We make laboratory instruments and sell them through dealers. Our customers measure water in foods, plastics and pharmaceuticals, and dealers now ask for a benchtop Karl Fischer titrator with its own burette and a homogeniser.

1. We expect to sell 2,000 a year. It is a premium product: accuracy and tightness matter more than piece cost.
2. While titrating it takes at most 220 mm of bench width, 500 mm of depth without plugs and cables and 600 mm of height. It weighs at most 8 kg, dry and without its mains adapter.
3. The burette doses 10 mL a fill in steps of 1 µL and refills within 20 s. The reagent is based on methanol; allow 0.5 bar when filling and 2 bar when dosing.
4. Reagent comes in 1 L amber bottles, 96 to 102 mm across and 208 mm high, with a GL45 neck. Users change reagents by hand, and the instrument must know which one is fitted.
5. The cell takes our conical glass vessels for 20 to 90 mL: 80 mm high, flange 78 x 5 mm, mouth 62 mm. Electrodes and stoppers have 14/15 tapers, tube fittings M6 threads.
6. It stirs at 1,800 rpm. It homogenises solids in the closed cell at 30,000 rpm, at any filling from 20 mL.
7. Spent solvent goes out and fresh solvent comes in without opening the cell.
8. Users work it by touch, in gloves. Solvent spilt on the controls must not reach the electronics.
9. A stop key cuts every motor even if the software hangs, and the dosed volume must not be lost.
10. It runs on a 24 V DC adapter and draws at most 170 W.
11. Dealers must be able to repair it with hand tools. We assemble by hand too, and parts longer than 300 mm don't fit our deburring drum.

The designer's answer:

## What the brief turns into

- **Piston force.** An 18.3 mm bore has 263 mm². At 2 bar that is 0.2 × 263 = 53 N, plus about 15 N of seal drag: 68 N. Filling at 0.5 bar pulls with 13 + 15 = 28 N.
- **Dose step.** 1 µL is 3.8 µm of piston travel.
- **Homogeniser.** 30,000 rpm at 0.019 N·m is 60 W, the largest single load.
- **Stand.** Cell, homogeniser and sample weigh about 0.75 kg and hang 84 mm from the rod: 0.62 N·m.
- **Moisture.** Every opening needs a seal or a drying tube.

## Where the burette stands, and how wide it is

| Choice | Option | What it gives | Verdict |
|---|---|---|---|
| Place | On the deck beside the bottle | A third place on the deck, and a suction hose through which moisture diffuses | Rejected |
| | On the bottle's neck | 500 mm high, no outside suction hose | Chosen |
| Bore for 10 mL | 14 mm | 65 mm of travel, 28 s at 2.3 mm/s | Too slow |
| | 18.3 mm | 38 mm, 17 s | Chosen |
| | 25 mm | 20 mm, but 98 N at 2 bar and only 2 µm per µL | Rejected |
| Homogeniser shaft | 4 mm | First whirl near 27,000 rpm | Fails at speed |
| | 6 mm between its bearings | Near 40,000 rpm | Chosen |

The touch panel slopes 14 degrees across the front. The bottle stands at the rear left, the cell at the right. Stirrer motor and stand rod share one steel plate under the deck, which fixes the distance between them; the user swings the cell over the stirrer.

The cell is lifted by hand. A motor would only replace one movement per sample.

## Metering 10 mL in microlitres

A brass nut, held in two 6800 bearings, drives an M6 x 1 push rod; a yoke on two guide rods stops the rod turning. The motor's encoder gives 16 × 35 × 45/36 = 700 counts per millimetre, so one count is 0.38 µL. The rod has 40 mm between stops; the spare millimetre at each end takes up lost motion.

At 150 N the thread needs 150 × 2.7 × (0.06 + 0.17) = 93 N·mm, or 75 N·mm at the pinion. With mesh and bearings I allow 0.09 N·m. Thread friction exceeds the lead, so the rod holds without a brake.

Two acetal pegs lead the thrust from the aluminium drive frame into the burette. At the 250 N limit each 4.4 mm neck sees 125 / 15.2 = 8 MPa.

## One valve for four ports

Separate solenoid valves would add seals and heat beside the reagent. Instead one ceramic disc with a single hole turns on a fixed disc with four. A wave washer presses them together with 75 N; filling takes back only 28 N, and dosing pressure adds to it. The washer turns on a needle bearing, so it adds little friction.

| Axis | Needs | Gets |
|---|---|---|
| Piston | 68 N | 150 N rated, limited to 250 N |
| Valve | about 0.2 N·m, to be tested | 0.42 N·m rated, limited to 0.6 |
| Stirrer | 1,800 rpm | 0.008 N·m from a 3,000 rpm motor |
| Homogeniser | 30,000 rpm | 0.019 N·m, direct |

The drive twists 20 degrees onto its pegs, and two detents hold it with about 0.8 N·m. That exceeds the valve's limit, so a stuck valve can't unlock the drive. A memory chip in the burette, read through four spring contacts, identifies the reagent.

## A cell that stays shut

The lid has a 17 mm port in the middle for the homogeniser and five tapers round it. These lean 9 degrees, because an upright electrode would strike the vessel's cone. A wire bail pulls the vessel against a 3 mm foam ring and squeezes it to 2 mm.

Two tubes pass through one stopper, and the longer ends about 3 mm above the vessel's floor. An M6 nut with its ferrule holds and seals each tube. The stopper's head is 10 mm high to take their 9 mm deep ports; one of 4.5 mm could only grip the tubes by friction, without threads. One air pump draws on a waste bottle, the other presses on a solvent bottle; neither pump touches liquid.

The magnets turn 7 mm below the stirring bar, with deck and glass between.

The 10 mm rod leans 620 × 340 / (193,000 × 491) = 0.002 rad with the cell raised 100 mm, and this alone lets the cell sag 0.2 mm. An 8 mm rod would give nearly 0.5 mm.

## Materials and processes at 2,000 a year

This volume pays for moulds. Threads, the lid's tapers and most close bores are cut afterwards.

| Pieces | Material | Process, and what it asks |
|---|---|---|
| Housing, drive cover, bottom plate | PBT-GF30 | Moulded; mostly 1 degree of draft |
| Pan | Stainless 304, 2 mm | Laser, bent, powder coated; 415 mm long, so its edges are brushed |
| Stirrer plate | Stainless 304, 2 mm | Laser, tumbled |
| Stand rod | Stainless 303 | Turned; 359 mm long, so it is deburred on the lathe |
| Panel frame; bezel, handle shells | PC-ABS; ABS | Moulded |
| Lid, bottle holder | PP | Moulded; the lid's tapers milled |
| Burette housing, centring tube, clip | Copolyester | Moulded clear, so the liquid can be seen |
| Piston, cylinder base | PTFE | Turned |
| Drive frame, nose | Aluminium 6061-T6 | Turned, then drilled |
| Homogeniser shaft, rotor, stator | Stainless 316 | Turned; running seats of the shaft ground |
| Piston gear and pinion | Brass; acetal | Hobbed; moulded |

Bought parts include the motors, pumps, bearings, ceramic discs, precision glass cylinder, display and electrode.

## Spills, stop key and cables

A resistive touch glass works through gloves. One printed film covers bezel and keys, foam seals the glass against the bezel, and a 3 mm rim behind and beside the housing's opening leads liquid past it.

The stop key clears a latch that drops the motor relay without the processor. The burette's logic is fed past that relay and keeps its count.

The homogeniser has a coiled cord and a 12 A socket of its own. The electrode's cable has a slack loop for the lift. Inside the base, service loops let the top be held 150 mm above the pan while its leads are plugged in.

## Assembly and repair

The panel and stirrer go into the housing, the boards, sockets and pumps onto the pan; six screws close the base. The drive is built on its frame, wired from above, and gets its cover last. The burette screws onto the bottle. Stop ring, cell, spacer sleeve and homogeniser holder slide down the rod.

A dealer can untwist the drive by hand, or loosen one set screw and pull the dispersing tool off whole.

## Check against the brief

| Need | Verdict |
|---|---|
| 1. Volume, premium price | Processes suit 2,000 a year; not costed |
| 2. Size and mass | Met: 193 wide, 441 deep over the hose nipples, 500 high; about 6.6 kg |
| 3. Dosing | Met for 10 mL, 0.38 µL a count and force; with the valve's turns a refill takes 17 + 2 × 90/96 = 19 s of the 20, to be timed; accuracy and tightness to be tested |
| 4. Bottle and reagent | Met: springs hold 96 to 102 mm; the chip identifies the reagent as long as each bottle keeps its own burette |
| 5. Vessel and fittings | Met for tapers and the M6 fittings of the burette and the two solvent tubes; the vessel's 62 mm mouth leaves the lid's fingers 0.25 mm a side, so the glass's tolerance must be asked for |
| 6. Stirring | To be tested with thick samples |
| 6. Homogenising from 20 mL | At rest, 20 mL reaches the tool's bush; to be tested at 1,800 rpm, as must the shaft seal and the cell's tightness at 30,000 rpm |
| 7. Solvent change | Tubes, pumps and nipples are drawn; the two bottles, their hoses and a drying tube for the air pressed into the solvent aren't in the model yet; flow to be tested |
| 8. Gloves, spills | Gloves met; spills to be tested |
| 9. Stop | Provided in hardware; to be tested |
| 10. Power | Not shown: 7 A × 24 V = 168 W with all loads at peak leaves 2 W, too little for an estimate; the draw must be measured, and if it exceeds 170 W, the homogeniser's 5 A limit must come down or the pumps rest while it runs |
| 11. Hand tools | Met for the repairs above; assembly also needs presses and fixtures, which stays open until we know whether your shop has them |

The smallest filling sets the homogeniser's length, because the tool's PTFE bush runs dry above the liquid. Its lower end stands 17.5 mm above the vessel's floor, and up to there the cone holds π/3 × 17.5 × (16.9² + 16.9 × 21 + 21²) = 19,800 mm³, or 19.8 mL. A tool 3 mm shorter would need 24 mL. The longer tool comes closer to the stirring bar: a bar 7 mm thick would leave only 1 mm between them, so it is 6 mm thick and leaves 2 mm. Its magnet is weaker for that. Tool and bar have to be tested together with 20 mL at 1,800 rpm, because the vortex can still bare the bush.

Three limits still need the buyer's answer. The homogeniser runs at peak current for only a minute at a time. Both thumb screws must be loosened to lift cell and homogeniser together. The vessel comes off only with the cell raised 100 mm, which brings the cord to about 600 mm, and taking the cell off the rod needs 257 mm of lift. Long contact of PP, copolyester and ABS with the reagent is still to be tested.

design.py (build123d, millimetres) builds the pieces and their assembly, and ends with product, the parts list, where each made piece names the folder of its shop programs. Its other words: bodies: what moves as one, the first standing still; joins: how the copies of a body hold; joints: a tree, each at 0 in the pose drawn; stops: copies that meet at the end of a range; couples: gears, screws, belts and cables; followers: pushed along until they touch; cables: drawn only; order: each copy with the way it comes from, and how far; show: about six seconds of the product at work; limbs: a latch, tab or flap that bends as part of its piece; yearly: how many are made in a year; spec: the ratings, loads, sizes and flows of such a product; drives: what moves each axis; tools: tool points with their payload. Part 1 of 4:

FILE: design.py
"""Benchtop Karl Fischer titrator with a bottle-top piston burette and a homogeniser over its cell."""

import math

from build123d import *


SUB, KEEP = Mode.SUBTRACT, Mode.INTERSECT
DRAFT = 1
FINE_DRAFT = 0.6  # ribs, bores and clear walls
PIN_DRAFT = 0.55  # cored screw holes
SHUT_DRAFT = 3  # openings whose sides run on as a step in the mould's parting
COVE = 1.2  # inside corners of moulded walls and posts
GATE_ROOM, GATE_POCKET = 0.6, 8  # depth and width that are left free for a gate's vestige

# ---- Base: housing and pan
HALF_W, REAR, FRONT = 92, 219, -210  # at the level of the deck
DECK, WALL, FLOOR = 108, 3, 5
DECK_FRONT = -39.3
ARCH_Y, ARCH_TOP, ARCH_R = 95, 86, 560  # the lower edge of the housing's flanks
CELL_X, CELL_Y, ARM = 45, 26, 84  # the cell's axis, and from there to the stand rod
ROD_Y = CELL_Y + ARM
PAD_D, PAD_TOP = 89, 115  # raised stirrer plate
BOTTLE_X, BOTTLE_Y = -30, 150
POSTS = [(BOTTLE_X, BOTTLE_Y + s * 36) for s in (-1, 1)] + [(s * 70, y) for s in (-1, 1) for y in (-72, -180)]
DECK_RIBS, SIDE_RIBS = (85, 168), (30, 196)
PILOT_22, PILOT_29, PILOT_35 = 1.7, 2.3, 2.75  # cored holes for thread-forming screws
PAN_T, PAN_R, PAN_HALF, PAN_REAR, PAN_FRONT = 2, 2, 88.5, 212, -203
PAN_TOP, PAN_KNEE, PAN_LOW = 94, 10, 40  # the side walls fall from the knee to the front
PAN_IN = FLOOR + PAN_T
FEET = [(s * 70, y) for s in (-1, 1) for y in (165, -155)]
CLINCH_HOLE, STANDOFF_L, PCB = 4.2, 12, 1.6
BOARD_Z = FLOOR + STANDOFF_L
MAIN_AT, MAIN_SIZE = (30, 109), (100, 200)
MAIN_HOLES = [(s * 43, y) for s in (-1, 1) for y in (-94, -5, 74)]
MAIN_PLUGS = {"power": (35, 62), "homogeniser": (10, 62), "bus 1": (-12, 62), "bus 2": (-33, 62), "digital": (-38, 8), "measuring": (-38, -20), "stirrer": (32, -62), "panel": (-15, -88), "usb": (16, -88),
              "waste pump": (-42, -58), "solvent pump": (-42, -70)}
INPUT_AT, INPUT_SIZE = (-60, 135), (42, 110)
INPUT_HOLES = [(s * 14, t * 50) for s in (-1, 1) for t in (-1, 1)]
INPUT_PLUGS = {"indicator": (-13.5, 40), "polariser": (13.5, 40), "reference": (-4.5, 40), "temperature": (4.5, 40), "main": (0, -42)}
SHIELD_W, SHIELD_L, SHIELD_H, SHIELD_T, SHIELD_Y = 38, 44, 9, 0.5, 12
SOCKET_HOLE, SOCKET_ROW = 12.2, 58  # rear panel
INPUT_SOCKETS = [(-72, SOCKET_ROW), (-50, SOCKET_ROW), (-72, 37), (-50, 37)]  # indicator, polariser, reference, temperature
BUS_SOCKETS = [(18, SOCKET_ROW), (-8, SOCKET_ROW)]
DIGITAL_SOCKET, TOOL_SOCKET, POWER_SOCKET = (-8, 37), (42, SOCKET_ROW), (68, SOCKET_ROW)
SWITCH_AT, SWITCH_CUT, SWITCH_TILT, SWITCH_TABS = (69, 38), (19.4, 13), 10, (0, 7)  # the cut-out of a 21 x 15 rocker switch
PUMPS, PUMP_HEAD, PUMP_BARB, PUMP_MOTOR = [(-69, 40), (-38, 40)], (28, 30, 40), (7, 9), (27, 38)  # one draws air off the waste bottle, the other presses it into the solvent bottle
PUMP_SCREWS = [(0, s * 9) for s in (-1, 1)]
HOSE_NIPPLES, NIPPLE_NECK, NIPPLE_BACK = [(x, 43) for x in (8, 30, 52)], 6, -17  # to the waste bottle, exhaust, to the solvent bottle
REAR_WINDOWS = {"network": (12, 17, 14.5), "usb": (44, 16, 8.5)}  # x, width, height
NETWORK_AT = (REAR_WINDOWS["network"][0] - MAIN_AT[0], MAIN_SIZE[1] / 2 - 10.7)
USB_X, USB_Z, USB_W, USB_H = 46, 40, 16, 9  # front socket
USB_Y = FRONT - 1.3
USB_MOUTH, USB_TONGUE, USB_GAP = (12.5, 5.1), (11.1, 1.84), 0.64  # USB A: the tongue lies this far under the mouth's upper side
FLAP_W, FLAP_H, FLAP_D = 84, 18, 5
TETHER_X, TETHER_D, TETHER_BARB = -34, 3, 4  # a barbed stud in the front wall keeps the opened flap

# ---- Base: stirrer, stand and bottle holder
PLATE_TOP, PLATE_T = 94, 2  # steel plate under the deck
PLATE_HOLES = [(s * 21, y) for s in (-1, 1) for y in (-24, ARM + 10)]  # from the cell's axis
STIR_SCREW, STIR_SHAFT, STIR_FLAT = 8, 3, 2.5
CARRIER_Z, MAGNET_R, MAGNET_D, MAGNET_H = 106, 9, 10, 5
ROD_D, ROD_TOP, ROD_PLAY = 10, 446, 0.25
ROD_WASHER = (12, 6.4, 1.6)  # spreads the rod's shoulder over the plate
ROD_L = ROD_TOP - PLATE_TOP - ROD_WASHER[2]
ROD_OUT = [(4.6, -9), (6, -8.3), (6, -2), (4.6, -2), (4.6, 0), (ROD_D - 0.6, 0), (ROD_D, 0.3), (ROD_D, ROD_L - 1), (ROD_D - 2, ROD_L)]
COLLAR_H = 16
COLLAR_OUT = [(19, 0), (20, 0.5), (20, COLLAR_H - 0.5), (19, COLLAR_H)]
COLLAR_IN = [(10.1, 0), (10.1, COLLAR_H)]
THUMB_L = 10
HOLDER_D, HOLDER_H, HOLDER_FLOOR = 124, 34, 2.5
HOLDER_SCREWS, HOLDER_SCREW_R = (0, 120, 240), 56.4
BOTTLE_D, BOTTLE_H = 102, 208
CLIP_W, CLIP_H, CLIP_NOTCH, CLIP_PLAY = 20, 26, 2, 0.05
BARB_W, BARB_H, BARB_LOW, BARB_TOP = 8, 0.6, 11, 14  # the clip's long outer leg springs over a barb on the holder's wall
LEAF_Y, LEAF_Z, LEAF_W, LEAF_T, LEAF_MIDDLE, LEAF_WING, LEAF_R = 58, 15, 12, 0.5, 20.6, 36, 2  # a leaf spring behind each clip
LEAF_ANGLE, LEAF_FREE = 40.5, 10  # its wings press on a bottle of 102 with 7 N each, and on one of 96 with 2.5 N

# ---- Touch panel: x across, y up the slope from the frame's rear edge, z out of the screen
SLOPE, PANEL_Y, PANEL_Z = 14, -40, 110
FRAME_W, FRAME_L, FRAME_H, FRAME_T = 188, 182, 15, 2.5
FRAME_SCREWS = [(s * 82, y) for s in (-1, 1) for y in (-14, -166)]
SPILL_LIP, SPILL_TAPE = 8, (182, 6, 1)  # foam on the frame's rear lip shuts the joint with the deck
OPENING, OPENING_Y, RIM_H = (114, 104), -118, 3  # behind the display; a rim leads liquid past it
BEZEL_W, BEZEL_L, BEZEL_Y, BEZEL_T, BEZEL_SKIRT, FILM_T = 193, 145, -97.5, 2.7, 6, 0.3
FILM_W, FILM_L = BEZEL_W - 5, BEZEL_L - 5
SCREEN_W, SCREEN_L, SCREEN_Y = 116, 87, -90
GLASS_W, GLASS_L, GLASS_TOP, GLASS_T, GASKET_T, LEDGE = 132, 102, 0.8, 1.4, 1, 1.5
GASKET_WINDOW = (SCREEN_W + 4, SCREEN_L + 4)
LCD_W, LCD_L, LCD_BACK = 144, 105, -8.6
BEZEL_SCREWS = [(s * 79, SCREEN_Y + t * 40) for s in (-1, 1) for t in (-1, 1)]
POST_SLOT, POST_HOLE = 6.8, 7.6  # the skirts set the bezel sideways and two slots along the slope; its front posts stand free
BRACKET_W, BRACKET_L, BRACKET_T, BRACKET_SLOT = 168, 112, 1.5, (40, 8, 44)
TOUCH_SIZE, TOUCH_STANDOFF = (100, 70), 8
TOUCH_HOLES = [(s * 45, t * 30) for s in (-1, 1) for t in (-1, 1)]
KEY_ROW, KEY_ROW_Y, KEY_TAIL = (124, 10, 0.3), -148.5, (-28, -150.5)
TOUCH_PLUGS = {"display": (0, -28), "touch": (-26, -28), "main": (24, 26), "keys": (KEY_TAIL[0], 27)}

# ---- Dosing unit: z from the fixing ring's lower edge
UNIT_D, UNIT_H, RING_H, RING_FLUTES = 68, 100, 21.5, 24
MOUTH, FOOT_END, BOTTLE_SEAL = 16.3, 17.5, (44, 30, 1.5)  # the distributor's foot squeezes the seal on the bottle's mouth by a fifth
UNIT_Z = DECK + HOLDER_FLOOR + BOTTLE_H - MOUTH
GL45_D, GL45_CORE, GL45_PITCH, GL45_PLAY, GL45_CREST, GL45_END = 45, 42.3, 4, 0.4, 1.2, 15  # DIN 168
FOOT_D, FOOT_BEAD, FOOT_GROOVE = 37, 0.9, (RING_H - 2, RING_H + 0.4)
PORT_Z, PORT_D, PORT_END, PORT_THREAD, NIPPLE_L = 26.5, 8.6, 36, 6, 10  # M6 ports
PORT_DEPTH, PORT_TAP, FERRULE_L = NIPPLE_L - 1, 7.5, 3  # flat-bottom ports: a stock M6 fitting, 10 under the head, presses its ferrule or its flare and washer on the seat with the head still off the mouth
SIDE_PORTS = (0, 180, 270)  # port 1, port 3, vent
SEAT, HOLE_R, CHANNEL, CROSS_CHANNEL, VENT_R, FILL_Z = 31, 4.5, 2, 1.8, 12.5, 18.5
COLLAR_R, COLLAR_T, COLLAR_TOP, LUG_Z, LUG_R, LUG_W = 31.3, 2.4, 39, 36, 32.7, 8  # six lugs carry the wave washer's 75 N and the piston's 250 N at peak
TWIST, TWIST_LUGS, RIM_Z = 18, (25, 90, 155, 205, 255, 335), SEAT + 0.4  # unevenly spaced, so that the housing goes on one way only; locked, it hangs on them with its rim clear
RAMP_L, RAMP_RISE = 3.6, 1.3  # the twist runs the housing down these ramps under the lugs and so loads the washer, with 1.5 N m
LOCK_TOP, WINDOW_R = COLLAR_TOP + 0.5, 1.2  # the housing's ledges are the sills of round-cornered windows
TUBE_LUGS = {90: 6, 270: 9}  # angle: width; unequal, so that the valve goes together one way only
DISC_Z, DISC_D, VALVE_Z, VALVE_D, VALVE_TOP = 31.2, 16, 34.2, 19, 38
VALVE_FLAT, FLAT_R, VALVE_PRESS = 8.5, 2.5, 0.1  # the flat that turns the valve disc
STROKE, SPARE, BORE, GLASS_D = 40, 1, 18.3, 22  # 10 mL in 38 mm; the spare millimetre at each end takes up the lost motion and keeps off the stops
O_RING, SQUEEZED, RING_GROOVE = 1.5, 1.2, 2  # the cord of all O-rings, and their grooves
BASE_D, BASE_TOP, SPIGOT_TOP, GLASS_END = 46.6, 42, 46, 94.8
BASE_SPIGOT, BASE_GROOVE, BASE_SEAL_Z = BORE - 0.05, BORE - 2 * SQUEEZED, 42.8
BASE_OUT = [(25, 35), (44, 38.5), (BASE_D, 38.5), (BASE_D, BASE_TOP), (BASE_SPIGOT, BASE_TOP), (BASE_SPIGOT, SPIGOT_TOP - 0.5), (BORE - 0.8, SPIGOT_TOP)]
DOG_W, DOG_LOW, DOG_LEAD, NECK_D, NECK_BORE, MARK = 8, -3, 0.8, 24.6, 17.6, 1.4
UNIT_ROOF, SEAL_SEAT = 97.1, DISC_Z - SQUEEZED
TUBE_TOP, NOTCH_FLOOR = UNIT_ROOF - 1, UNIT_H + DOG_LOW - 0.2  # the tube's rim stays clear of the roof at all tolerances
WAVE_OD, WAVE_ID, WAVE_T, WAVE_H, THRUST_RING = 41.6, 35, 0.5, 2, (40, 28, 0.5)  # presses the valve's discs together with 75 N
NEEDLES, RACE_T, CAGE_T = (42, 25), 1, 2  # these 75 N turn on a needle thrust bearing, and the valve takes 0.2 N m
NEEDLES_Z = UNIT_ROOF - 2 * RACE_T - CAGE_T
WAVE_SEAT = NEEDLES_Z - WAVE_H - THRUST_RING[2]
TROUGH_T = 1.8  # the floor under the thrust ring, which lies between its round corners
PISTON_Z, CORE_Z, BEAD_Z, PISTON_TOP = SPIGOT_TOP + STROKE, 88, 93, 94
LIP_D, LIP_W, LIP_Z = BORE + 0.08, 0.5, 89  # an O-ring presses two lips of the thin PTFE cup on the glass with 150 N, and they drag 15 N
CUP_OD, CUP_ID, CUP_BEAD, CUP_GUIDE, CORE_D, CORE_GROOVE = 17.9, 16.3, 15.5, BORE - 0.1, 16.1, 13.8
LIP_TOP = LIP_Z + RING_GROOVE
CUP_GROOVES = ((LIP_Z + LIP_W, LIP_TOP - LIP_W), (LIP_TOP, BEAD_Z))
PISTON_OUT = [(CUP_OD - 0.8, PISTON_Z), (CUP_OD, PISTON_Z + 0.4), (CUP_OD, CORE_Z), (LIP_D, LIP_Z), (LIP_D, LIP_TOP), (CUP_GUIDE, LIP_TOP + 1), (CUP_GUIDE, PISTON_TOP - 0.2), (CUP_GUIDE - 0.4, PISTON_TOP)]
PISTON_IN = [(0, CORE_Z), (CUP_ID, CORE_Z), (CUP_ID, BEAD_Z), (CUP_BEAD, BEAD_Z), (CUP_BEAD, PISTON_TOP - 0.5), (CUP_ID, PISTON_TOP)]  # snapped over the stopper and sized again in a sleeve; the glass keeps the bead shut
KNOB_D, KNOB_NECK, KNOB_H, KNOB_RAMP = 5, 3.6, 3.6, 0.33  # the knob's underside slopes 25 degrees
STOPPER_OUT = [(CUP_BEAD - 0.2, CORE_Z), (CORE_D, CORE_Z + 0.5), (CORE_D, BEAD_Z), (CUP_BEAD - 0.2, BEAD_Z), (CUP_BEAD - 0.2, PISTON_TOP), (KNOB_NECK, PISTON_TOP),
               (KNOB_NECK, UNIT_H - KNOB_H - KNOB_RAMP), (KNOB_D, UNIT_H - KNOB_H), (KNOB_D, UNIT_H - 0.8), (KNOB_D - 1.6, UNIT_H)]
HOUSING_WALL, BUTTON_W, BUTTON_H, BUTTON_Z, BUTTON_OUT = 2.4, 11, 5, 45, 1.6
SPRING_LOW, SPRING_TOP, SPRING_T, SPRING_ENDS = COLLAR_TOP + 1, BUTTON_Z + 4.5, 1.55, (258, 458)
DOVETAIL_AT, SPRING_PRESS, TOOTH_LOW, TOOTH_R = 310, 0.35, 35, 30  # the arm is long enough to bend the button inside the wall, and the tooth is free of the collar before the button is flush
BUTTON_PLAY, BUTTON_SWING = 0.2, 1  # the button swings away from the clip's key as it goes in, and its window leaves room on that side
BUTTON_WINDOW = (-BUTTON_W / 2 - BUTTON_PLAY - BUTTON_SWING, BUTTON_W / 2 + BUTTON_PLAY), (BUTTON_Z - BUTTON_H / 2 - BUTTON_PLAY, BUTTON_Z + BUTTON_H / 2 + BUTTON_PLAY)
PEG_R, PEG_ANGLES, PEG_TWIST, PEG_NECK, PEG_HEAD = 26.5, (123, 303), 20, 4.4, 6.8
ROOF_RIBS, WALL_RIBS, WALL_RIB_L = (25, 55, 205, 235), (114, 158), 40
TONGUE_R, TONGUE_ANGLES, TONGUE_W, TONGUE_L, TONGUE_SLIT, DETENT_H = 25, (90, 270), 7.5, 17.5, 1.2, 0.7  # they hold the drive's twist with 0.8 N m, four times what the valve takes
CODE_R, CODE_ANGLES, CODE_SIZE = 18, (20, 140, 220), (5, 9, 1.5)
CHIP_X, CHIP_SIZE, CHIP_T = -22.5, (12, 15), 0.8
CONTACT_X, CONTACT_YS, CONTACT_SEAT, CONTACT_POCKET = -20.5, (-4.8, -1.6, 1.6, 4.8), 1.1, (3, 12.8)
SIEVE_D, SIEVE_WALL, SIEVE_L, SIEVE_SOCKET = 14, 1, 66, 6  # adsorber tubes
SIEVE_ROOT, SIEVE_GROOVE, CAP_NIBS, NIB_W = 13.4, (2.5, 4.5), 3, 3.5  # a groove at each end for the socket's bead; the cap has only short nibs of it, and pulls off by hand
SIEVE_OUT = [(SIEVE_ROOT - 0.2, 0), (SIEVE_D, 1.2), (SIEVE_D, SIEVE_L - 1.2), (SIEVE_ROOT - 0.2, SIEVE_L)]
VENT_LEAN, VENT_OUT = 30, 48

# ---- Dosing drive
DRIVE_D, DRIVE_H, COVER_T, FACET_Z, FACET_TOP = 67, 98, 2, 10, 23.5
LAMP_X, LAMP_ZS, LAMP_D, FACET_BLEND = -12, (74.4, 79.5), 2.5, 3  # two lenses; their LEDs hang under the board, and no lead goes to the cover
LAMPS = [(LAMP_X, z) for z in LAMP_ZS]
OUTLET_W, OUTLET_END, OUTLET_H, CORD_Z, RELIEF_NECK = 12, 38, 12, 5.5, 5.96
OUTLET_D = 6
BOTTOM_D, BOTTOM_T, COUPLING_D, STUD_X, NUT_POCKET = 62.4, 2, 28, 27.5, 2.6
MODULE, VALVE_TEETH, PISTON_TEETH, BACKLASH = 0.5, (20, 60), (36, 45), 0.06
VALVE_ANGLE, PISTON_ANGLE = 55, 235  # where the motors stand
VALVE_SPAN, PISTON_SPAN = MODULE * sum(VALVE_TEETH) / 2, MODULE * sum(PISTON_TEETH) / 2
GEAR_W, VALVE_GEAR_W, VALVE_GEAR_Z, NUT_GEAR_Z = 4, 4.8, 2.1, 7.2
DISC_LOW, DISC_TOP, BEARING_W, BEARING_ZS, BOSS_TOP, NUT_TOP = 13, 16, 5, (13.5, 20), 28, 27.5
RIB_LOW, CLIP_Z, BEARING_SEAT = BEARING_ZS[0] + BEARING_W, BEARING_ZS[1] + BEARING_W, 18.985
CARRIER_OUT = [(61, DISC_LOW), (61.6, DISC_LOW + 0.3), (61.6, DISC_TOP), (23, DISC_TOP), (23, BOSS_TOP - 0.3), (22.4, BOSS_TOP)]
CARRIER_IN = [(19.6, DISC_LOW), (BEARING_SEAT, DISC_LOW + 0.3), (BEARING_SEAT, RIB_LOW), (16.6, RIB_LOW), (16.6, BEARING_ZS[1]), (BEARING_SEAT, BEARING_ZS[1]), (BEARING_SEAT, BOSS_TOP - 0.3), (19.6, BOSS_TOP)]
NUT_TIP, SHIM_T = MODULE * (PISTON_TEETH[1] + 2), 0.2
GROOVE_TOP = CLIP_Z + SHIM_T + 1.1
NUT_OUT = [(NUT_TIP, NUT_GEAR_Z), (NUT_TIP, NUT_GEAR_Z + GEAR_W), (12.4, NUT_GEAR_Z + GEAR_W), (12.4, BEARING_ZS[0]), (10, BEARING_ZS[0]), (10, CLIP_Z + SHIM_T), (9.6, CLIP_Z + SHIM_T), (9.6, GROOVE_TOP), (10, GROOVE_TOP), (10, NUT_TOP - 0.3), (9.4, NUT_TOP)]
LEAD, SCREW_D, SPIGOT_D, PIN_D = 1, 6, 4.5, 2
FORK_D, JAWS_D, FORK_LOW, FORK_ROOT, FORK_PIN, FORK_GRIP = 9, 8.5, -5.7, 3, 5.1, 0.4
YOKE_Z, YOKE_H = BOSS_TOP + STROKE, 7
PUSH_OUT = [(SPIGOT_D - 0.6, 0), (SPIGOT_D, 0.3), (SPIGOT_D, NUT_GEAR_Z), (SCREW_D, NUT_GEAR_Z), (SCREW_D, YOKE_Z), (SPIGOT_D, YOKE_Z), (SPIGOT_D, YOKE_Z + YOKE_H - 0.3), (SPIGOT_D - 0.6, YOKE_Z + YOKE_H)]
GUIDE_X, GUIDE_D, GUIDE_L, GUIDE_TAP = 15, 5, 66, 6
GUIDE_OUT = [(GUIDE_D - 0.6, 0), (GUIDE_D, 0.3), (GUIDE_D, GUIDE_L - 0.3), (GUIDE_D - 0.6, GUIDE_L)]
PEG_SHOULDER, PEG_PILOT = UNIT_ROOF - UNIT_H - 0.1, 1.8  # the pegs pass through the bottom plate and lead the piston's thrust straight into the frame
PEG_OUT = [(4.2, -6.4), (PEG_HEAD, -4.2), (PEG_HEAD, PEG_SHOULDER), (PEG_NECK, PEG_SHOULDER), (PEG_NECK, 0), (PEG_HEAD, 0), (PEG_HEAD, DISC_LOW - 0.3), (PEG_HEAD - 0.6, DISC_LOW)]
GEARMOTOR_D, GEARMOTOR_L, GEARMOTOR_SHAFT, GEARMOTOR_SCREW, GEARMOTOR_BOSS = 16, 56, 13, 5.5, 6
CONTROL_Z, CONTROL_SIZE, FLAG_X = DISC_TOP + GUIDE_L, (40, 48), 7.7
HALL_SIZE, HALL_Z, HALL_ANGLES = (3, 4, 1.5), 0.8, (*CODE_ANGLES, 320)  # the last switch finds the valve wheel's magnet at port 2
INDEX_R, INDEX_D, INDEX_H = 9.6, 6, 3  # the switch lies beside the wheel, in the magnet's returning field
PILLAR_SPIGOT, PILLAR_SEAT = 4.5, 1.2  # they line the valve wheel up with its pinion
WIRE_R, WIRE_ANGLES, WIRE_W = 27, (90, 155, 335), 6  # notches in the frame's rim: the leads are laid in with their plugs on
CONTROL_PLUGS = {"bus": (0, 19), "valve": (10, 10), "piston": (-10, -10), "chip": (-10, 10), "hall": (10.6, -10)}  # all on top of the board
INDICATOR_SIZE, INDICATOR_Y = (4.6, 6.4, 9.6), -20.3

# ---- Titration cell: z from the lid's lower edge
LID_Z, LID_D, LID_H, LID_WALL, ARM_W, LID_BOSS = 198, 78, 20, 3, 18, -9
SATELLITE_R, SATELLITE_LEAN, TAPER_D, TOOL_PORT = 25, 9, 14.5, 17  # ground-joint taper 14/15, 1:10
STOPPER_AT, DRYER_AT, SEPTUM_AT, ELECTRODE_AT, TIP_AT = SATELLITES = 30, 150, 210, 270, 330
MOUTH_UP, TAPER_L, LOCK_Z = 3, 12, 6.5
TOOL_LEAD = [(TOOL_PORT - 0.4, LID_H + MOUTH_UP - 2.5), (TOOL_PORT + 1.4, LID_H + MOUTH_UP)]  # 20 degrees, wider than the gland's O-ring
SEAL_T, SEAL_BORE, SEAL_GAP, FLANGE_T, VESSEL_LOW, VESSEL_NECK = 3, 60.8, 2, 5, -82, 66
FINGERS, FINGER_R, FINGER_SIZE, FINGER_LOW = 6, 30.75, (6, 2.4), -5.5  # they centre the vessel, and the seal is stretched over them
SHELF = -SEAL_GAP - FLANGE_T
BAIL_D, BAIL_BEND, BAIL_X, BAIL_END, BAIL_Y, BAIL_TOP, BAIL_TILT = 2.5, 4, 44.5, 34.5, 3, 10, 6
TRUNNION_Z, TRUNNION_END, HOOK_L, SKIRT_TILT = -5.75, 47, 5, 16  # the ring's pins lie 3 in front of the bail's pivots, past its dead centre
TOOL_D, TOOL_WALL = 12, 2
GLAND_OUT = [(TOOL_PORT - 1, 12), (TOOL_PORT - 0.2, 12.8), (TOOL_PORT - 0.2, LID_H + MOUTH_UP), (21, LID_H + MOUTH_UP), (21, 34), (18, 37), (18, 46), (16.6, 47)]
GLAND_IN = [(TOOL_D + 0.2, 12), (TOOL_D + 0.2, 47)]
GLAND_SEAL_Z, TOOL_SEAL_Z = 17, 27  # O-rings outside and inside
PLUG_D = TAPER_D + 0.05
ADAPTER_OUT = [(PLUG_D - TAPER_L / 10, -TAPER_L), (PLUG_D, 0), (PLUG_D, 2), (16, 2), (16, 9.5), (15, 10)]
STOPPER_TOP, TUBE_D, TUBE_GRIP, TUBE_STUB = 13, 3, 0.1, 16.5  # M6 nuts hold two tubes in the stopper, capped until the hoses of the waste and the solvent bottle go on
TUBE_OUT, TUBE_LEAN, TUBE_ENDS = 4.35, 0.5, (-100.5, -24.5)  # far enough apart for the nuts' heads; the outer one reaches the vessel's floor, clear of the stirring bar
TIP_BORE, TIP_TAP, TIP_DRILL = 3.2, -3.5, -5.5
GRIP_LOW, GRIP_TOP, EYE_T, EYE_TOP, SLEEVE_D, SLEEVE_WALL = 86, 135, 4, 139, 20, 4.5
SLEEVE_L, CLAMP_L = GRIP_LOW - LID_H, EYE_TOP - GRIP_LOW - 2 * EYE_T - 0.2
CLAMP_OUT = [(SLEEVE_D - 1, 0), (SLEEVE_D, 0.5), (SLEEVE_D, CLAMP_L - 0.5), (SLEEVE_D - 1, CLAMP_L)]
CLAMP_IN = [(10.2, 0), (10.2, CLAMP_L)]
LIFT, SWIVEL = 260, (-20, 120)

# ---- Homogeniser
BODY_W, BODY_D, BODY_LOW, BODY_TOP, BODY_T, BODY_EDGE = 38, 36, 89, 277, 2, 4.5
KEYPAD_W, KEYPAD_LOW, KEYPAD_TOP, READOUT, READOUT_Z = 28, 169, 272, (19, 12), 257
BODY_SCREWS = [(s * 14.8, z) for s in (-1, 1) for z in (112, 225)]
KEY_SIZE, KEY_Z, KEY_FACE, KEY_HOLES = (21, 90), 223, 7.6, (-39, 20)
KEY_PLUGS, TAIL_Z = {"cord": (0, 8), "motor": (0, -30), "keys": (0, 37)}, 269.5  # all on its back; the keypad's tail comes over the board's top edge
CORD_D, CORD_NECK = 4.5, 7.5  # two cores of 0.75 and two of 0.14 mm2; the shells grip the hexagon neck of the sleeve that is moulded on it
MOTOR_Z, MOTOR_D, MOTOR_L, MOTOR_SCREW, SHAFT_D = 102, 22, 66, 8.5, 4
NOSE_LOW, TUBE_END, NOSE_WAIST, NOSE_NECK, NOSE_SEAT, NOSE_LOCK, NOSE_PEG = 62, 74, 76, 24, 89, 66, 96
NOSE_OUT = [(23.5, NOSE_LOW), (28, 80), (28, BODY_LOW - 0.1), (NOSE_NECK, BODY_LOW - 0.1), (NOSE_NECK, BODY_LOW + BODY_T + 0.3), (28, BODY_LOW + BODY_T + 0.3), (28, MOTOR_Z - 0.5), (27, MOTOR_Z)]
NOSE_IN = [(TOOL_D + 0.9, NOSE_LOW), (TOOL_D + 0.1, NOSE_LOW + 0.4), (TOOL_D + 0.1, TUBE_END), (7.6, TUBE_END), (7.6, NOSE_WAIST), (11, NOSE_WAIST), (11, MOTOR_Z)]
TOOL_BEARING, LIP_SEAL = (9, 4, 4), (9, 5, 2)  # outside, bore, width; both sit in the stator tube, so that the tool pulls off whole
BEARING_Z = TUBE_END - TOOL_BEARING[2]
LIP_SEAL_Z = BEARING_Z - LIP_SEAL[2]
TUBE_SEAT = [(TOOL_BEARING[0] - 0.01, LIP_SEAL_Z), (TOOL_BEARING[0] - 0.01, TUBE_END - 0.3), (TOOL_BEARING[0] + 0.5, TUBE_END)]
TUBE_LEAD = [(TOOL_D, TUBE_END - 1.5), (TOOL_D - 1, TUBE_END)]  # leads the tube through the gland's O-ring
SNAP_WIRE, SNAP_ROOT, SNAP_R = 0.8, 3.2, 0.5  # DIN 7993 A4: this ring over the bearing holds the shaft up, and stays in its groove at full speed
SNAP_Z = TUBE_END + SNAP_WIRE / 2
COUPLING_Z, COUPLING_L, COUPLING_SCREW, COUPLING_SLOT, DOG_RIDGE = 78, 18, 15, (1.8, 6.4), 0.2  # its two dogs are pointed at 45 degrees, and turn any pin into the slot
DRIVE_PIN, DRIVE_PIN_Z, PILOT_D, PILOT_TOP = (1.5, 6), 82.5, 3.9, 86  # the pin slides into the coupling's slot
COUPLING_OUT = [(10, 0), (10, COUPLING_L - 0.3), (9.4, COUPLING_L)]
HEAD_LOW, HEAD_TOP, TUBE_LOW, BUSH_LOW, HEAD_SLOTS, SLOT_W, SLOT_H = -72, -51, -56, -62.5, 6, 2, 5  # at rest, the bush stands in the liquid from 20 mL on
TUBE_HOLES, TUBE_HOLE_D, FLUSH_GROOVES = ((0, HEAD_TOP + 4), (90, -10)), 3, (6, 1.5)  # a flush hole and a vent under the lid; the liquid rises through two grooves in the bush, cools it and drains again
HEAD_OUT = [(15.4, HEAD_LOW), (16, HEAD_LOW + 0.3), (16, HEAD_TOP - 2), (13.4, HEAD_TOP)]
HEAD_IN = [(12.6, HEAD_LOW), (12.6, BUSH_LOW), (9, BUSH_LOW), (9, TUBE_LOW), (TOOL_D + 0.05, TUBE_LOW), (TOOL_D + 0.05, HEAD_TOP)]
BUSH_OUT = [(9.08, BUSH_LOW), (9.08, TUBE_LOW - 0.5), (8.4, TUBE_LOW)]
BUSH_IN = [(SHAFT_D + 0.15, BUSH_LOW), (SHAFT_D + 0.15, TUBE_LOW)]  # it closes by 0.08 when pressed in
ROTOR_LOW, ROTOR_TOP, BLADE_GAP, BLADE_H, ROTOR_HUB = HEAD_LOW + 0.5, BUSH_LOW - 0.5, 4, 3, 7
ROTOR_BACK, ROTOR_SEAT, ROTOR_BORE = ROTOR_LOW + BLADE_H + 1.5, ROTOR_TOP - 1.5, SHAFT_D + 0.01  # the ground journal centres the rotor in a fine bore, and the thread only holds it
ROTOR_OUT = [(12, ROTOR_LOW), (12, ROTOR_BACK), (ROTOR_HUB, ROTOR_BACK), (ROTOR_HUB, ROTOR_TOP - 0.3), (ROTOR_HUB - 0.6, ROTOR_TOP)]
SPINDLE_D, JOURNAL_TOP, LAND_LOW = 6, TUBE_LOW + 1.5, LIP_SEAL_Z - 1  # the thick middle keeps the critical speed near 40000 rpm
SPINDLE_OUT = [(2.3, ROTOR_LOW + BLADE_H), (3, ROTOR_LOW + BLADE_H + 0.4), (3, ROTOR_SEAT - 1), (2.3, ROTOR_SEAT - 1), (2.3, ROTOR_SEAT), (SHAFT_D, ROTOR_SEAT), (SHAFT_D, JOURNAL_TOP), (SPINDLE_D, JOURNAL_TOP + 1),
               (SPINDLE_D, LAND_LOW), (LIP_SEAL[1], LAND_LOW), (LIP_SEAL[1], BEARING_Z), (SHAFT_D, BEARING_Z), (SHAFT_D, NOSE_WAIST), (PILOT_D, NOSE_WAIST + 0.5), (PILOT_D, PILOT_TOP - 0.6), (PILOT_D - 1.2, PILOT_TOP)]

PANEL = Location((0, PANEL_Y, PANEL_Z), (SLOPE, 0, 0))
UNIT = Pos(BOTTLE_X, BOTTLE_Y, UNIT_Z)
DRIVE = UNIT * Pos(0, 0, UNIT_H)
CELL = Pos(CELL_X, CELL_Y, LID_Z)
HANDLE = CELL * Rot(90, 0, 0)  # the shells lie with y up the handle and z toward the user


# ---------------------------------------------------------------- features that many pieces share
def tan(degrees):
    return math.tan(math.radians(degrees))


def polar(radius, degrees):
    return radius * math.cos(math.radians(degrees)), radius * math.sin(math.radians(degrees))


def turn(outside, inside=None, mode=Mode.ADD):
    """A body of revolution about z from its (diameter, z) corners, outside and inside, each listed upward."""
    inside = inside or [(0, outside[0][1]), (0, outside[-1][1])]
    if inside[0][0] == 0 and inside[0][1] != outside[0][1]:
        inside = [(0, outside[0][1]), *inside]
    corners = list(dict.fromkeys((d / 2, z) for d, z in [*outside, *inside[::-1]]))
    with BuildPart(mode=Mode.PRIVATE) as ring:
        with BuildSketch(Plane.XZ):
            Polygon(*corners, align=None)
        revolve(axis=Axis.Z)
    add(ring.part, mode=mode)


def post(d, root, tip, draft=0, at=(0, 0), mode=Mode.ADD):
    """A round boss or hole that is d across at the height root and narrows toward tip."""
    ends = sorted([(d, root), (d - 2 * abs(tip - root) * tan(draft), tip)], key=lambda end: end[1])
    with Locations(at):
        turn(ends, mode=mode)


def slab(wide, long, root, tip, radius=0, draft=0, at=(0, 0), mode=Mode.ADD):
    """A block or pocket that is wide x long at the height root and narrows toward tip."""
    with BuildPart(mode=Mode.PRIVATE) as block:
        with BuildSketch(Plane.XY.offset(root)) as plan, Locations(at):
            RectangleRounded(wide, long, radius) if radius else Rectangle(wide, long)
        face = plan.sketch.face().moved(Pos(0, 0, root - plan.sketch.face().center().Z))
        extrude(face if tip > root else -face, abs(tip - root), taper=draft)
    add(block.part, mode=mode)


def prism(corners, start, end, plane=Plane.XY, mode=Mode.ADD):
    """A polygon on a plane, drawn out along the plane's normal from start to end."""
    with BuildPart(mode=Mode.PRIVATE) as block:
        with BuildSketch(plane.offset(start)):
            Polygon(*corners, align=None)
        extrude(amount=end - start, dir=plane.z_dir)
    add(block.part, mode=mode)


def hexagon(across, low, high, mode=Mode.ADD):
    prism([polar(across / math.sqrt(3), 60 * k) for k in range(6)], low, high, mode=mode)


def drilled(d, mouth, end, mode=SUB):
    """A blind hole along z that ends in the drill's point."""
    point = end + math.copysign(0.3 * d, end - mouth)
    turn(sorted([(d, mouth), (d, end), (0, point)], key=lambda corner: corner[1]), mode=mode)


def sector(outside, inside, degrees, wide, mode=Mode.ADD):
    """A strip of that width out of a body of revolution, toward that side."""
    with BuildPart(mode=Mode.PRIVATE) as strip:
        turn(outside, inside)
        slab(100, wide, outside[0][1], outside[-1][1], at=(50, 0), mode=KEEP)
    add(strip.part, rotation=(0, 0, degrees), mode=mode)


def radial(degrees, z):
    """Turns z outward, toward that side, at that height."""
    return Rot(0, 0, degrees) * Pos(0, 0, z) * Rot(0, 90, 0)


def satellite(degrees):
    """The mouth of one of the lid's leaning ports."""
    return Rot(0, 0, degrees) * Pos(SATELLITE_R, 0, LID_H) * Rot(0, SATELLITE_LEAN, 0) * Pos(0, 0, MOUTH_UP)


def gear(teeth):
    """Involute teeth at 20 degrees, one of them on +x."""
    pitch = MODULE * teeth / 2
    base, tip, root = pitch * math.cos(math.radians(20)), pitch + MODULE, pitch - 1.25 * MODULE
    involute = lambda r: math.tan(a := math.acos(min(base / r, 1))) - a
    half = lambda r: math.degrees((math.pi * MODULE / 2 - BACKLASH) / (2 * pitch) + involute(pitch) - involute(r))
    start, step = max(base, root), 360 / teeth
    flank, edges = (start, (start + tip) / 2, tip), []
    for k in range(teeth):
        at = lambda r, side: polar(r, k * step + side * half(r))
        edges += [Edge.make_three_point_arc(*(at(r, side) for r in flank)) for side in (-1, 1)]
        edges += [Edge.make_line(at(tip, -1), at(tip, 1)), Edge.make_line(at(root, 1), polar(root, (k + 1) * step - half(root)))]
        edges += [Edge.make_line(at(root, side), at(start, side)) for side in (-1, 1) if start > root]
    return Face(Wire.combine(edges)[0])


def teeth(count, low, high, mode=Mode.ADD):
    extrude(Pos(0, 0, low) * gear(count), high - low, dir=(0, 0, 1), mode=mode)


def d_shaft(low, high, more=0, mode=Mode.ADD):
    """The motors' 3 mm shaft with its flat toward +y, or with "more" the bore for it."""
    with BuildPart(mode=Mode.PRIVATE) as shaft:
        post(STIR_SHAFT + more, low, high)
        slab(4, 2, low, high, at=(0, STIR_FLAT - STIR_SHAFT / 2 + more / 2 + 1), mode=SUB)
    add(shaft.part, mode=mode)


def plate(size, thick, radius, holes, hole_d):
    with BuildPart() as flat:
        with BuildSketch():
            RectangleRounded(*size, radius)
            if holes:
                with Locations(*holes):
                    Circle(hole_d / 2, mode=SUB)
        extrude(amount=thick)
    return flat.part


def turned(outside, inside=None):
    with BuildPart() as piece:
        turn(outside, inside)
    return piece.part


def sleeve(outer, inner, low, high):
    return turned([(outer, low), (outer, high)], [(inner, low), (inner, high)])


# ---------------------------------------------------------------- base
def seat(y, inset=0):
    """The height of the slope that the panel frame stands on."""
    return PANEL_Z + (y - PANEL_Y) * tan(SLOPE) - (FRAME_H + inset) / math.cos(math.radians(SLOPE))


def housing_body(inset=0):
    """The housing's outer form, or with an inset the room under it."""
    lean, top = (DECK - FLOOR + 5) * tan(DRAFT), DECK - inset
    step = DECK_FRONT + inset
    with BuildPart() as body:
        slab(2 * (HALF_W - inset + lean), REAR - FRONT + 2 * (lean - inset), FLOOR - 5, top, 6.5 - inset, DRAFT, at=(0, (REAR + FRONT) / 2))
        prism([(step + 0.1, DECK + 5), (step - 0.2, seat(step - 0.2, inset)), (FRONT - 10, seat(FRONT - 10, inset)), (FRONT - 10, DECK + 5)], -100, 100, Plane.YZ, SUB)
        if not inset:
            fillet([e for e in body.edges().group_by(Axis.Z)[-1] if e.center().Y > 0], 1.5)
        if inset == WALL:  # the inside corners under deck and slope
            deck, slope = body.faces().filter_by(lambda face: face.normal_at().Z > 0.9).sort_by(Axis.Z, reverse=True)
            fillet([*deck.edges(), *slope.edges().sort_by(Axis.Y)[:-1]], WALL / 2)
        post(PAD_D - 2 * inset, top, PAD_TOP - inset, 12, (CELL_X, CELL_Y))
        if inset in (0, WALL):
            fillet(body.edges().group_by(Axis.Z)[-1], 1.5)
    return body.part


def under_arch():
    """All that lies below the housing's lower edge."""
    with BuildPart() as below:
        with BuildSketch(Plane.YZ):
            with Locations((ARCH_Y, ARCH_TOP - ARCH_R)):
                Circle(ARCH_R)
            with Locations((0, FLOOR - 25)):
                Rectangle(560, 50)
            with Locations((0, 50)):
                Rectangle(560, 180, mode=KEEP)
        extrude(amount=140, both=True)
    return below.part


def post_wells(mode):
    """The hollows of the long screw posts, open under the bottle holder and the panel."""
    for at in POSTS:
        post(9.5, PAN_IN + 14.5, DECK + 1, -FINE_DRAFT, at, mode)


FRONT_PORT = Pos(USB_X, USB_Y, USB_Z) * Rot(90, 0, 0)
TETHER = FRONT_PORT * Pos(TETHER_X, 0)


def make_housing():
    under = DECK - WALL
    with BuildPart() as inner:  # posts, bosses and ribs
        for at in POSTS:
            post(14, PAN_IN + 12, DECK, -FINE_DRAFT, at)
            post(7.6, PAN_IN, PAN_IN + 12, -DRAFT, at)
        for x, y in PLATE_HOLES:
            post(7.4, PLATE_TOP, PAD_TOP, -DRAFT, (CELL_X + x, CELL_Y + y))
        post(16, PLATE_TOP, DECK, -DRAFT, (CELL_X, ROD_Y))
        for y in DECK_RIBS:
            slab(2 * HALF_W, 1.8, under + 1, under - 8, draft=FINE_DRAFT, at=(0, y))
        for x, y in [(s * (HALF_W - 5), y) for s in (-1, 1) for y in SIDE_RIBS]:
            slab(8, 2, under + 1, PAN_TOP, draft=FINE_DRAFT, at=(x, y))
        add(housing_body(WALL / 2), mode=KEEP)
    with BuildPart() as rim:  # behind and beside the opening
        front, back = OPENING_Y - OPENING[1] / 2 + 10, OPENING_Y + OPENING[1] / 2 + 5
        slab(OPENING[0] + 7.4, OPENING[1] + 7.4, seat(front, 5), DECK, 9.7, DRAFT, (0, OPENING_Y))
        prism([(front, seat(front, 1)), (front + 4, seat(front + 4, -RIM_H)), (back, seat(back, -RIM_H)), (back, seat(back, 1))], -HALF_W, HALF_W, Plane.YZ, KEEP)
    with BuildPart() as cove:  # at the foot of the deck's front, between the panel frame's walls
        add(housing_body())
        fillet(cove.edges().filter_by(Axis.X).filter_by_position(Axis.Y, DECK_FRONT - 1, DECK_FRONT).sort_by(Axis.Z)[0], WALL / 2)
        slab(2 * (HALF_W - WALL), 2 * WALL, seat(DECK_FRONT, WALL / 2), seat(DECK_FRONT, -WALL), draft=DRAFT, at=(0, DECK_FRONT - WALL / 2), mode=KEEP)
    with BuildPart() as housing:
        add(housing_body())
        add(cove.part)
        add(housing_body(WALL), mode=SUB)
        add(under_arch(), mode=SUB)
        add(inner.part)
        fillet(housing.edges(Select.NEW).filter_by(lambda edge: edge.is_closed), COVE)  # the roots of posts and bosses
        add(rim.part)
        post(17, DECK, PAD_TOP, 5, (CELL_X, ROD_Y))
        post(ROD_D + 0.2, PLATE_TOP, PAD_TOP, at=(CELL_X, ROD_Y), mode=SUB)
        post(ROD_WASHER[0] + 0.4, PLATE_TOP, PLATE_TOP + ROD_WASHER[2] + 0.2, at=(CELL_X, ROD_Y), mode=SUB)
        post_wells(SUB)
        post(GATE_POCKET, DECK - GATE_ROOM, DECK, at=(BOTTLE_X, BOTTLE_Y), mode=SUB)  # under the bottle holder's gate
        for at in POSTS:
            post(PILOT_35, PAN_IN, PAN_IN + 12.5, PIN_DRAFT, at, SUB)
        for x, y in PLATE_HOLES:
            post(PILOT_35, PLATE_TOP, (PAD_TOP if y < 0 else DECK) - WALL + 0.5, PIN_DRAFT, (CELL_X + x, CELL_Y + y), SUB)
        for angle in HOLDER_SCREWS:
            with Locations((BOTTLE_X, BOTTLE_Y)):
                post(3.3, under - 1, DECK + 1, at=polar(HOLDER_SCREW_R, angle), mode=SUB)
        for x, y in FRAME_SCREWS:
            at = (PANEL * Pos(x, y, -FRAME_H - WALL / 2)).position
            post(4, at.Z - 3, at.Z + 3, at=(at.X, at.Y), mode=SUB)
        slab(*OPENING, 20, DECK, 6, -DRAFT, (0, OPENING_Y), SUB)
        with Locations((USB_X, FRONT, USB_Z)):
            Box(USB_W, 12, USB_H, mode=SUB)
        with Locations(TETHER):
            post(TETHER_D + 0.1, -6, 6, mode=SUB)
    return housing.part


PUMP_HOLES = [(cx + x, cy + y) for cx, cy in PUMPS for x, y in PUMP_SCREWS]
PAN_HOLES = [(at, 4) for at in POSTS] + [(at, 3.4) for at in PUMP_HOLES] + [((cx + x, cy + y), CLINCH_HOLE) for (cx, cy), holes in ((MAIN_AT, MAIN_HOLES), (INPUT_AT, INPUT_HOLES)) for x, y in holes]
ROUND_SOCKETS = [*INPUT_SOCKETS, DIGITAL_SOCKET, *BUS_SOCKETS, TOOL_SOCKET, POWER_SOCKET]
WINDOW_LOW = BOARD_Z + PCB - 0.3
REAR_HOLES = [(at, SOCKET_HOLE) for at in ROUND_SOCKETS] + [(at, NIPPLE_NECK + 0.2) for at in HOSE_NIPPLES]
REAR_CUTS = [((x, WINDOW_LOW + high / 2), (wide, high)) for x, wide, high in REAR_WINDOWS.values()] + [(SWITCH_AT, SWITCH_CUT)]
PAN_BEND = PAN_R + PAN_T
RELIEF, CORNER_GAP = 1, 0.45


def bend(centre, start, end, plane, inner, thick, side):
    """A quarter round between a floor and the wall that rises from it on that side."""
    with BuildPart(mode=Mode.PRIVATE) as quarter:
        with BuildSketch(plane.offset(start)), Locations(centre):
            Circle(inner + thick)
            Circle(inner, mode=SUB)
            Rectangle(20, 20, align=(Align.MIN if side > 0 else Align.MAX, Align.MAX), mode=KEEP)
        extrude(amount=end - start)
    add(quarter.part)


def make_pan():
    x, y, z = PAN_HALF - PAN_BEND, PAN_REAR - PAN_BEND, FLOOR + PAN_BEND  # where the bends begin and end
    wide = PAN_HALF - PAN_T - CORNER_GAP
    with BuildPart() as pan:
        prism([(-x, PAN_FRONT), (x, PAN_FRONT), (x, y - RELIEF), (x - RELIEF, y - RELIEF), (x - RELIEF, y), (RELIEF - x, y), (RELIEF - x, y - RELIEF), (-x, y - RELIEF)], FLOOR, PAN_IN)
        for s in (-1, 1):
            bend((s * x, z), RELIEF - y, -PAN_FRONT, Plane.XZ, PAN_R, PAN_T, s)
            side = [(PAN_FRONT, z), (y - RELIEF, z), (y - RELIEF, z + RELIEF), (PAN_REAR, z + RELIEF), (PAN_REAR, PAN_TOP), (PAN_KNEE, PAN_TOP), (PAN_FRONT, PAN_LOW)]
            prism(side, *sorted((s * PAN_HALF, s * (PAN_HALF - PAN_T))), Plane.YZ)
        bend((y, z), RELIEF - x, x - RELIEF, Plane.YZ, PAN_R, PAN_T, 1)
        half = [(x - RELIEF, z), (x - RELIEF, z + RELIEF), (wide, z + RELIEF), (wide, PAN_TOP)]
        prism(half + [(-a, b) for a, b in half[::-1]], -PAN_REAR, PAN_T - PAN_REAR, Plane.XZ)
        for at, d in PAN_HOLES:
            post(d, FLOOR, PAN_IN, at=at, mode=SUB)
        with BuildSketch(Plane.XZ.offset(-PAN_REAR)):
            for at, d in REAR_HOLES:
                with Locations(at):
                    Circle(d / 2)
            for at, size in REAR_CUTS:
                with Locations(at):
                    Rectangle(*size)
        extrude(amount=PAN_T, mode=SUB)
    return pan.part


def make_main_board():
    pegs = [(NETWORK_AT[0] + s * 5.71, NETWORK_AT[1] + 0.25) for s in (-1, 1)]  # of the RJ45 socket
    return plate(MAIN_SIZE, PCB, 2, MAIN_HOLES + pegs, 3.2)


def make_measuring_board():
    return plate(INPUT_SIZE, PCB, 2, INPUT_HOLES, 3.2)

def make_shield():
    """A tinned tunnel over the electrode amplifier, drawn lying on its roof."""
    x = SHIELD_W / 2 - 2 * SHIELD_T
    with BuildPart() as shield:
        slab(2 * x, SHIELD_L, 0, SHIELD_T)
        for s in (-1, 1):
            bend((s * x, 2 * SHIELD_T), -SHIELD_L / 2, SHIELD_L / 2, Plane.XZ, SHIELD_T, SHIELD_T, s)
            slab(SHIELD_T, SHIELD_L, 2 * SHIELD_T, SHIELD_H, at=(s * (SHIELD_W - SHIELD_T) / 2, 0))
    return shield.part


STIR_PLATE = (54, ARM + 46, (ARM - 14) / 2)  # width, length, middle
STIR_PLATE_HOLES = [*[(at, 4) for at in PLATE_HOLES], ((0, 0), 10.2), ((-STIR_SCREW, 0), 2.8), ((STIR_SCREW, 0), 2.8), ((0, ARM), 8.7)]


def make_stirrer_plate():
    with BuildPart() as steel:
        slab(*STIR_PLATE[:2], 0, PLATE_T, 4, at=(0, STIR_PLATE[2]))
        for at, d in STIR_PLATE_HOLES:
            post(d, 0, PLATE_T, at=at, mode=SUB)
    return steel.part


def make_magnet_carrier():
    with BuildPart() as carrier:
        post(36, 0, -2, DRAFT)
        post(7.4, -2, -9, DRAFT)
        for s in (-1, 1):
            post(MAGNET_D + 3.4, 0, MAGNET_H - 0.5, DRAFT, (s * MAGNET_R, 0))
            post(MAGNET_D + 0.2, MAGNET_H, 0, FINE_DRAFT, (s * MAGNET_R, 0), SUB)
        d_shaft(-9, -2, 0.06, SUB)
    return carrier.part


def make_stand_rod():
    return turned(ROD_OUT)


def make_stop_ring():
    with BuildPart() as ring:
        turn(COLLAR_OUT, COLLAR_IN)
        with Locations(radial(0, COLLAR_H / 2)):
            post(4, 0, 11, mode=SUB)
    return ring.part


def holder_wall(z):
    """Inner and outer radius of the bottle holder at that height."""
    return HOLDER_D / 2 - 3.2 + z * tan(FINE_DRAFT), HOLDER_D / 2 - z * tan(FINE_DRAFT)


def clip_barb(more=0, mode=Mode.ADD):
    """On the holder's wall on -y, with its ramp on top; or with "more" the pocket for it."""
    wall, low, top = 2 * holder_wall(BARB_LOW)[1], BARB_LOW - more, BARB_TOP + more
    sector([(wall + 2 * (BARB_H + more), low), (wall + 2 * (BARB_H + more), low + 0.6), (wall - 0.1 + 2 * more, top)], [(wall - 1, low), (wall - 1, top)], 270, BARB_W + 4 * more, mode)


def make_bottle_holder():
    with BuildPart() as holder:
        post(HOLDER_D, 0, HOLDER_H, FINE_DRAFT)
        post(2 * holder_wall(HOLDER_FLOOR)[0], HOLDER_FLOOR, HOLDER_H, -FINE_DRAFT, mode=SUB)
        fillet(holder.edges().group_by(Axis.Z)[-1], 0.8)
        for angle in HOLDER_SCREWS:
            post(6.4, HOLDER_FLOOR, 9.5, DRAFT, polar(HOLDER_SCREW_R, angle))
            post(PILOT_29, 0, 7.5, at=polar(HOLDER_SCREW_R, angle), mode=SUB)
        for s in (-1, 1):  # the leaf springs stand on these ribs
            slab(1.8, 4, HOLDER_FLOOR, LEAF_Z, draft=FINE_DRAFT, at=(0, s * (LEAF_Y + 0.5)))
        with PolarLocations(0, 2):
            clip_barb()
        slab(CLIP_W + 0.4, HOLDER_D + 4, HOLDER_H - CLIP_NOTCH, HOLDER_H + 1, draft=-DRAFT, mode=SUB)
    return holder.part


CLIP_SADDLE, CLIP_ROUND = HOLDER_H - CLIP_NOTCH, 7
CLIP_INNER, CLIP_STEP = LEAF_Z + 0.2, LEAF_Z + LEAF_W + 0.1


def clip_outline():
    """The clip as seen from the front, rounded below."""
    low = HOLDER_H - CLIP_H
    with BuildSketch(Plane.XZ) as face:
        Polygon((-CLIP_W / 2, low), (CLIP_W / 2, low), (CLIP_W / 2 - 0.4, HOLDER_H), (0.4 - CLIP_W / 2, HOLDER_H), align=None)
        fillet(face.vertices().group_by(Axis.Y)[0], CLIP_ROUND)
    return face.sketch


def make_bottle_clip():
    """Straddles the holder's wall on -y; its cranked inner leg holds the leaf spring against the wall and down on its rib."""
    low, leaf = HOLDER_H - CLIP_H, LEAF_Y - LEAF_T
    (in_top, out_top), (_, out_low) = holder_wall(CLIP_SADDLE), holder_wall(low)
    section = [(out_low + CLIP_PLAY, low), (out_low + 1.8, low), (out_top + 1.7, HOLDER_H - 0.6), (out_top + 1.1, HOLDER_H), (in_top - 1.5, HOLDER_H), (leaf - 1.35, CLIP_STEP + 0.5),
               (leaf - 1.5, CLIP_INNER), (leaf, CLIP_INNER), (leaf + 0.15, CLIP_STEP), (in_top - CLIP_PLAY, CLIP_SADDLE - 1), (in_top - CLIP_PLAY, CLIP_SADDLE), (out_top + CLIP_PLAY, CLIP_SADDLE)]
    with BuildPart() as clip:
        with BuildSketch(Plane.YZ):
            Polygon(*section, align=None)
        revolve(axis=Axis.Z)
        extrude(clip_outline(), HOLDER_D, dir=(0, -1, 0), mode=KEEP)
        clip_barb(0.1, SUB)
    return clip.part


WING = [(0, 0), (LEAF_WING, 0), (LEAF_WING, 5), (6, LEAF_W), (0, LEAF_W)]  # the bottle's heel wedges it aside along the falling edge


def make_bottle_spring():
    """Drawn lying on its middle, with y up the holder and z toward the bottle."""
    centre = (LEAF_MIDDLE / 2, 0, LEAF_T + LEAF_R)
    with BuildPart() as spring:
        slab(LEAF_MIDDLE / 2, LEAF_W, 0, LEAF_T, at=(LEAF_MIDDLE / 4, LEAF_W / 2))
        revolve(spring.faces().sort_by(Axis.X)[-1], Axis(centre, (0, -1, 0)), LEAF_ANGLE)
        with Locations(Pos(centre) * Rot(0, -LEAF_ANGLE, 0) * Pos(0, 0, -centre[2])):
            prism(WING, 0, LEAF_T)
        mirror(about=Plane.YZ)
    return spring.part


def make_port_flap():
    """Soft cover of the front USB socket; z points to the user."""
    with BuildPart() as flap:
        slab(FLAP_W, FLAP_H, 0, FLAP_D, 6, 3)
        fillet(flap.edges().group_by(Axis.Z)[-1], 2)
        slab(FLAP_W - 4, FLAP_H - 4, 0, FLAP_D - 2, 4, 3, mode=SUB)
        slab(USB_MOUTH[0] + 0.2, 2.4, FLAP_D - 2, -4, draft=FINE_DRAFT, at=(0, 1.25 - USB_MOUTH[1] / 2))  # this blade wedges in the USB A socket, under its tongue
        behind = -WALL - 0.4
        with Locations((TETHER_X, 0)):
            turn([(TETHER_D - 1, behind - 3), (TETHER_BARB, behind - 0.4), (TETHER_BARB, behind), (TETHER_D - 0.15, behind), (TETHER_D, FLAP_D - 2)])
    return flap.part


# ---------------------------------------------------------------- touch panel
def make_panel_frame():
    behind = lambda z: z * tan(SLOPE)  # the rear end stands plumb against the deck
    with BuildPart() as frame:
        slab(FRAME_W, FRAME_L + 20, -FRAME_H, 0, 3, DRAFT, (0, 10 - FRAME_L / 2))
        fillet(frame.edges().group_by(Axis.Z)[-1], 1.2)
        slab(FRAME_W - 2 * FRAME_T, FRAME_L + 20, -FRAME_H, -FRAME_T, 1.6, DRAFT, (0, 10 - FRAME_L / 2 + FRAME_T), SUB)
        lip = behind(-SPILL_LIP) - 1.5
        prism([(lip, -SPILL_LIP), (5, -SPILL_LIP), (5, -1), (lip - 0.15, -1)], 1.2 - FRAME_W / 2, FRAME_W / 2 - 1.2, Plane.YZ)
        prism([(behind(1), 1), (40, 1), (40, -20), (behind(-20), -20)], -100, 100, Plane.YZ, SUB)
        slab(LCD_W + 4.6, LCD_L + 4.6, -FRAME_T, LCD_BACK, 1, DRAFT, (0, SCREEN_Y))  # well for the display
        fillet(frame.faces().filter_by(Plane.XY).filter_by_position(Axis.Z, -FRAME_T - 0.1, 0.1 - FRAME_T).edges(), COVE)
        slab(LCD_W + 0.6, LCD_L + 0.6, LCD_BACK, 0, draft=-DRAFT, at=(0, SCREEN_Y), mode=SUB)
        for at in FRAME_SCREWS:
            post(6.6, -FRAME_T, -FRAME_H, DRAFT, at)
            post(PILOT_29, -FRAME_H, -FRAME_T, PIN_DRAFT, at, SUB)
        with BuildSketch():
            for x, y in BEZEL_SCREWS:
                with Locations((x, y)):
                    SlotOverall(POST_HOLE, POST_SLOT) if y > SCREEN_Y else Circle(POST_HOLE / 2)
        extrude(amount=-FRAME_T - COVE, mode=SUB)
        slab(12, 2, -FRAME_T, 0, at=KEY_TAIL, mode=SUB)
    return frame.part


def between_skirts():
    """The room under the bezel, open at both ends."""
    with BuildPart() as room:
        slab(FRAME_W + 0.6, BEZEL_L + 50, -BEZEL_SKIRT, 0, draft=SHUT_DRAFT, at=(0, BEZEL_Y))
        fillet(room.edges().group_by(Axis.Z)[-1].filter_by(Axis.Y), COVE)
    return room.part


def make_bezel():
    with BuildPart() as bezel:
        slab(BEZEL_W, BEZEL_L, -BEZEL_SKIRT, BEZEL_T + FILM_T, 1.5, DRAFT, (0, BEZEL_Y))
        chamfer(bezel.edges().group_by(Axis.Z)[-1], 0.7)
        add(between_skirts(), mode=SUB)
        slab(FILM_W + 0.4, FILM_L + 0.4, BEZEL_T, 5, 1, at=(0, BEZEL_Y), mode=SUB)
        slab(GLASS_W + 2, GLASS_L + 2, 0, LEDGE, at=(0, SCREEN_Y), mode=SUB)
        slab(SCREEN_W + 0.6, SCREEN_L + 0.6, LEDGE, 5, 1, at=(0, SCREEN_Y), mode=SUB)
        slab(KEY_ROW[0] + 0.4, KEY_ROW[1] + 0.4, BEZEL_T - KEY_ROW[2], BEZEL_T, at=(0, KEY_ROW_Y), mode=SUB)
        slab(12, 2, 0, BEZEL_T, at=KEY_TAIL, mode=SUB)
        for at in BEZEL_SCREWS:
            post(6.4, 0, LCD_BACK, DRAFT, at)
            post(PILOT_29, LCD_BACK, 0.4, at=at, mode=SUB)
    return bezel.part


def make_front_film():
    with BuildPart() as film:
        slab(FILM_W, FILM_L, 0, FILM_T, 1, at=(0, BEZEL_Y - SCREEN_Y))
        slab(SCREEN_W, SCREEN_L, 0, FILM_T, 1, mode=SUB)
    return film.part


def make_screen_gasket():
    with BuildPart() as gasket:
        slab(GLASS_W, GLASS_L, 0, GASKET_T, 1)
        slab(*GASKET_WINDOW, 0, GASKET_T, 1, mode=SUB)
    return gasket.part


BRACKET_HOLES = [((x, y - SCREEN_Y), 3.3) for x, y in BEZEL_SCREWS] + [(at, CLINCH_HOLE) for at in TOUCH_HOLES]


def make_display_bracket():
    with BuildPart() as bracket:
        slab(BRACKET_W, BRACKET_L, 0, BRACKET_T, 3)
        slab(*BRACKET_SLOT[:2], 0, BRACKET_T, 2, at=(0, BRACKET_SLOT[2]), mode=SUB)
        for at, d in BRACKET_HOLES:
            post(d, 0, BRACKET_T, at=at, mode=SUB)
    return bracket.part


def make_panel_board():
    return plate(TOUCH_SIZE, PCB, 2, TOUCH_HOLES, 3.2)
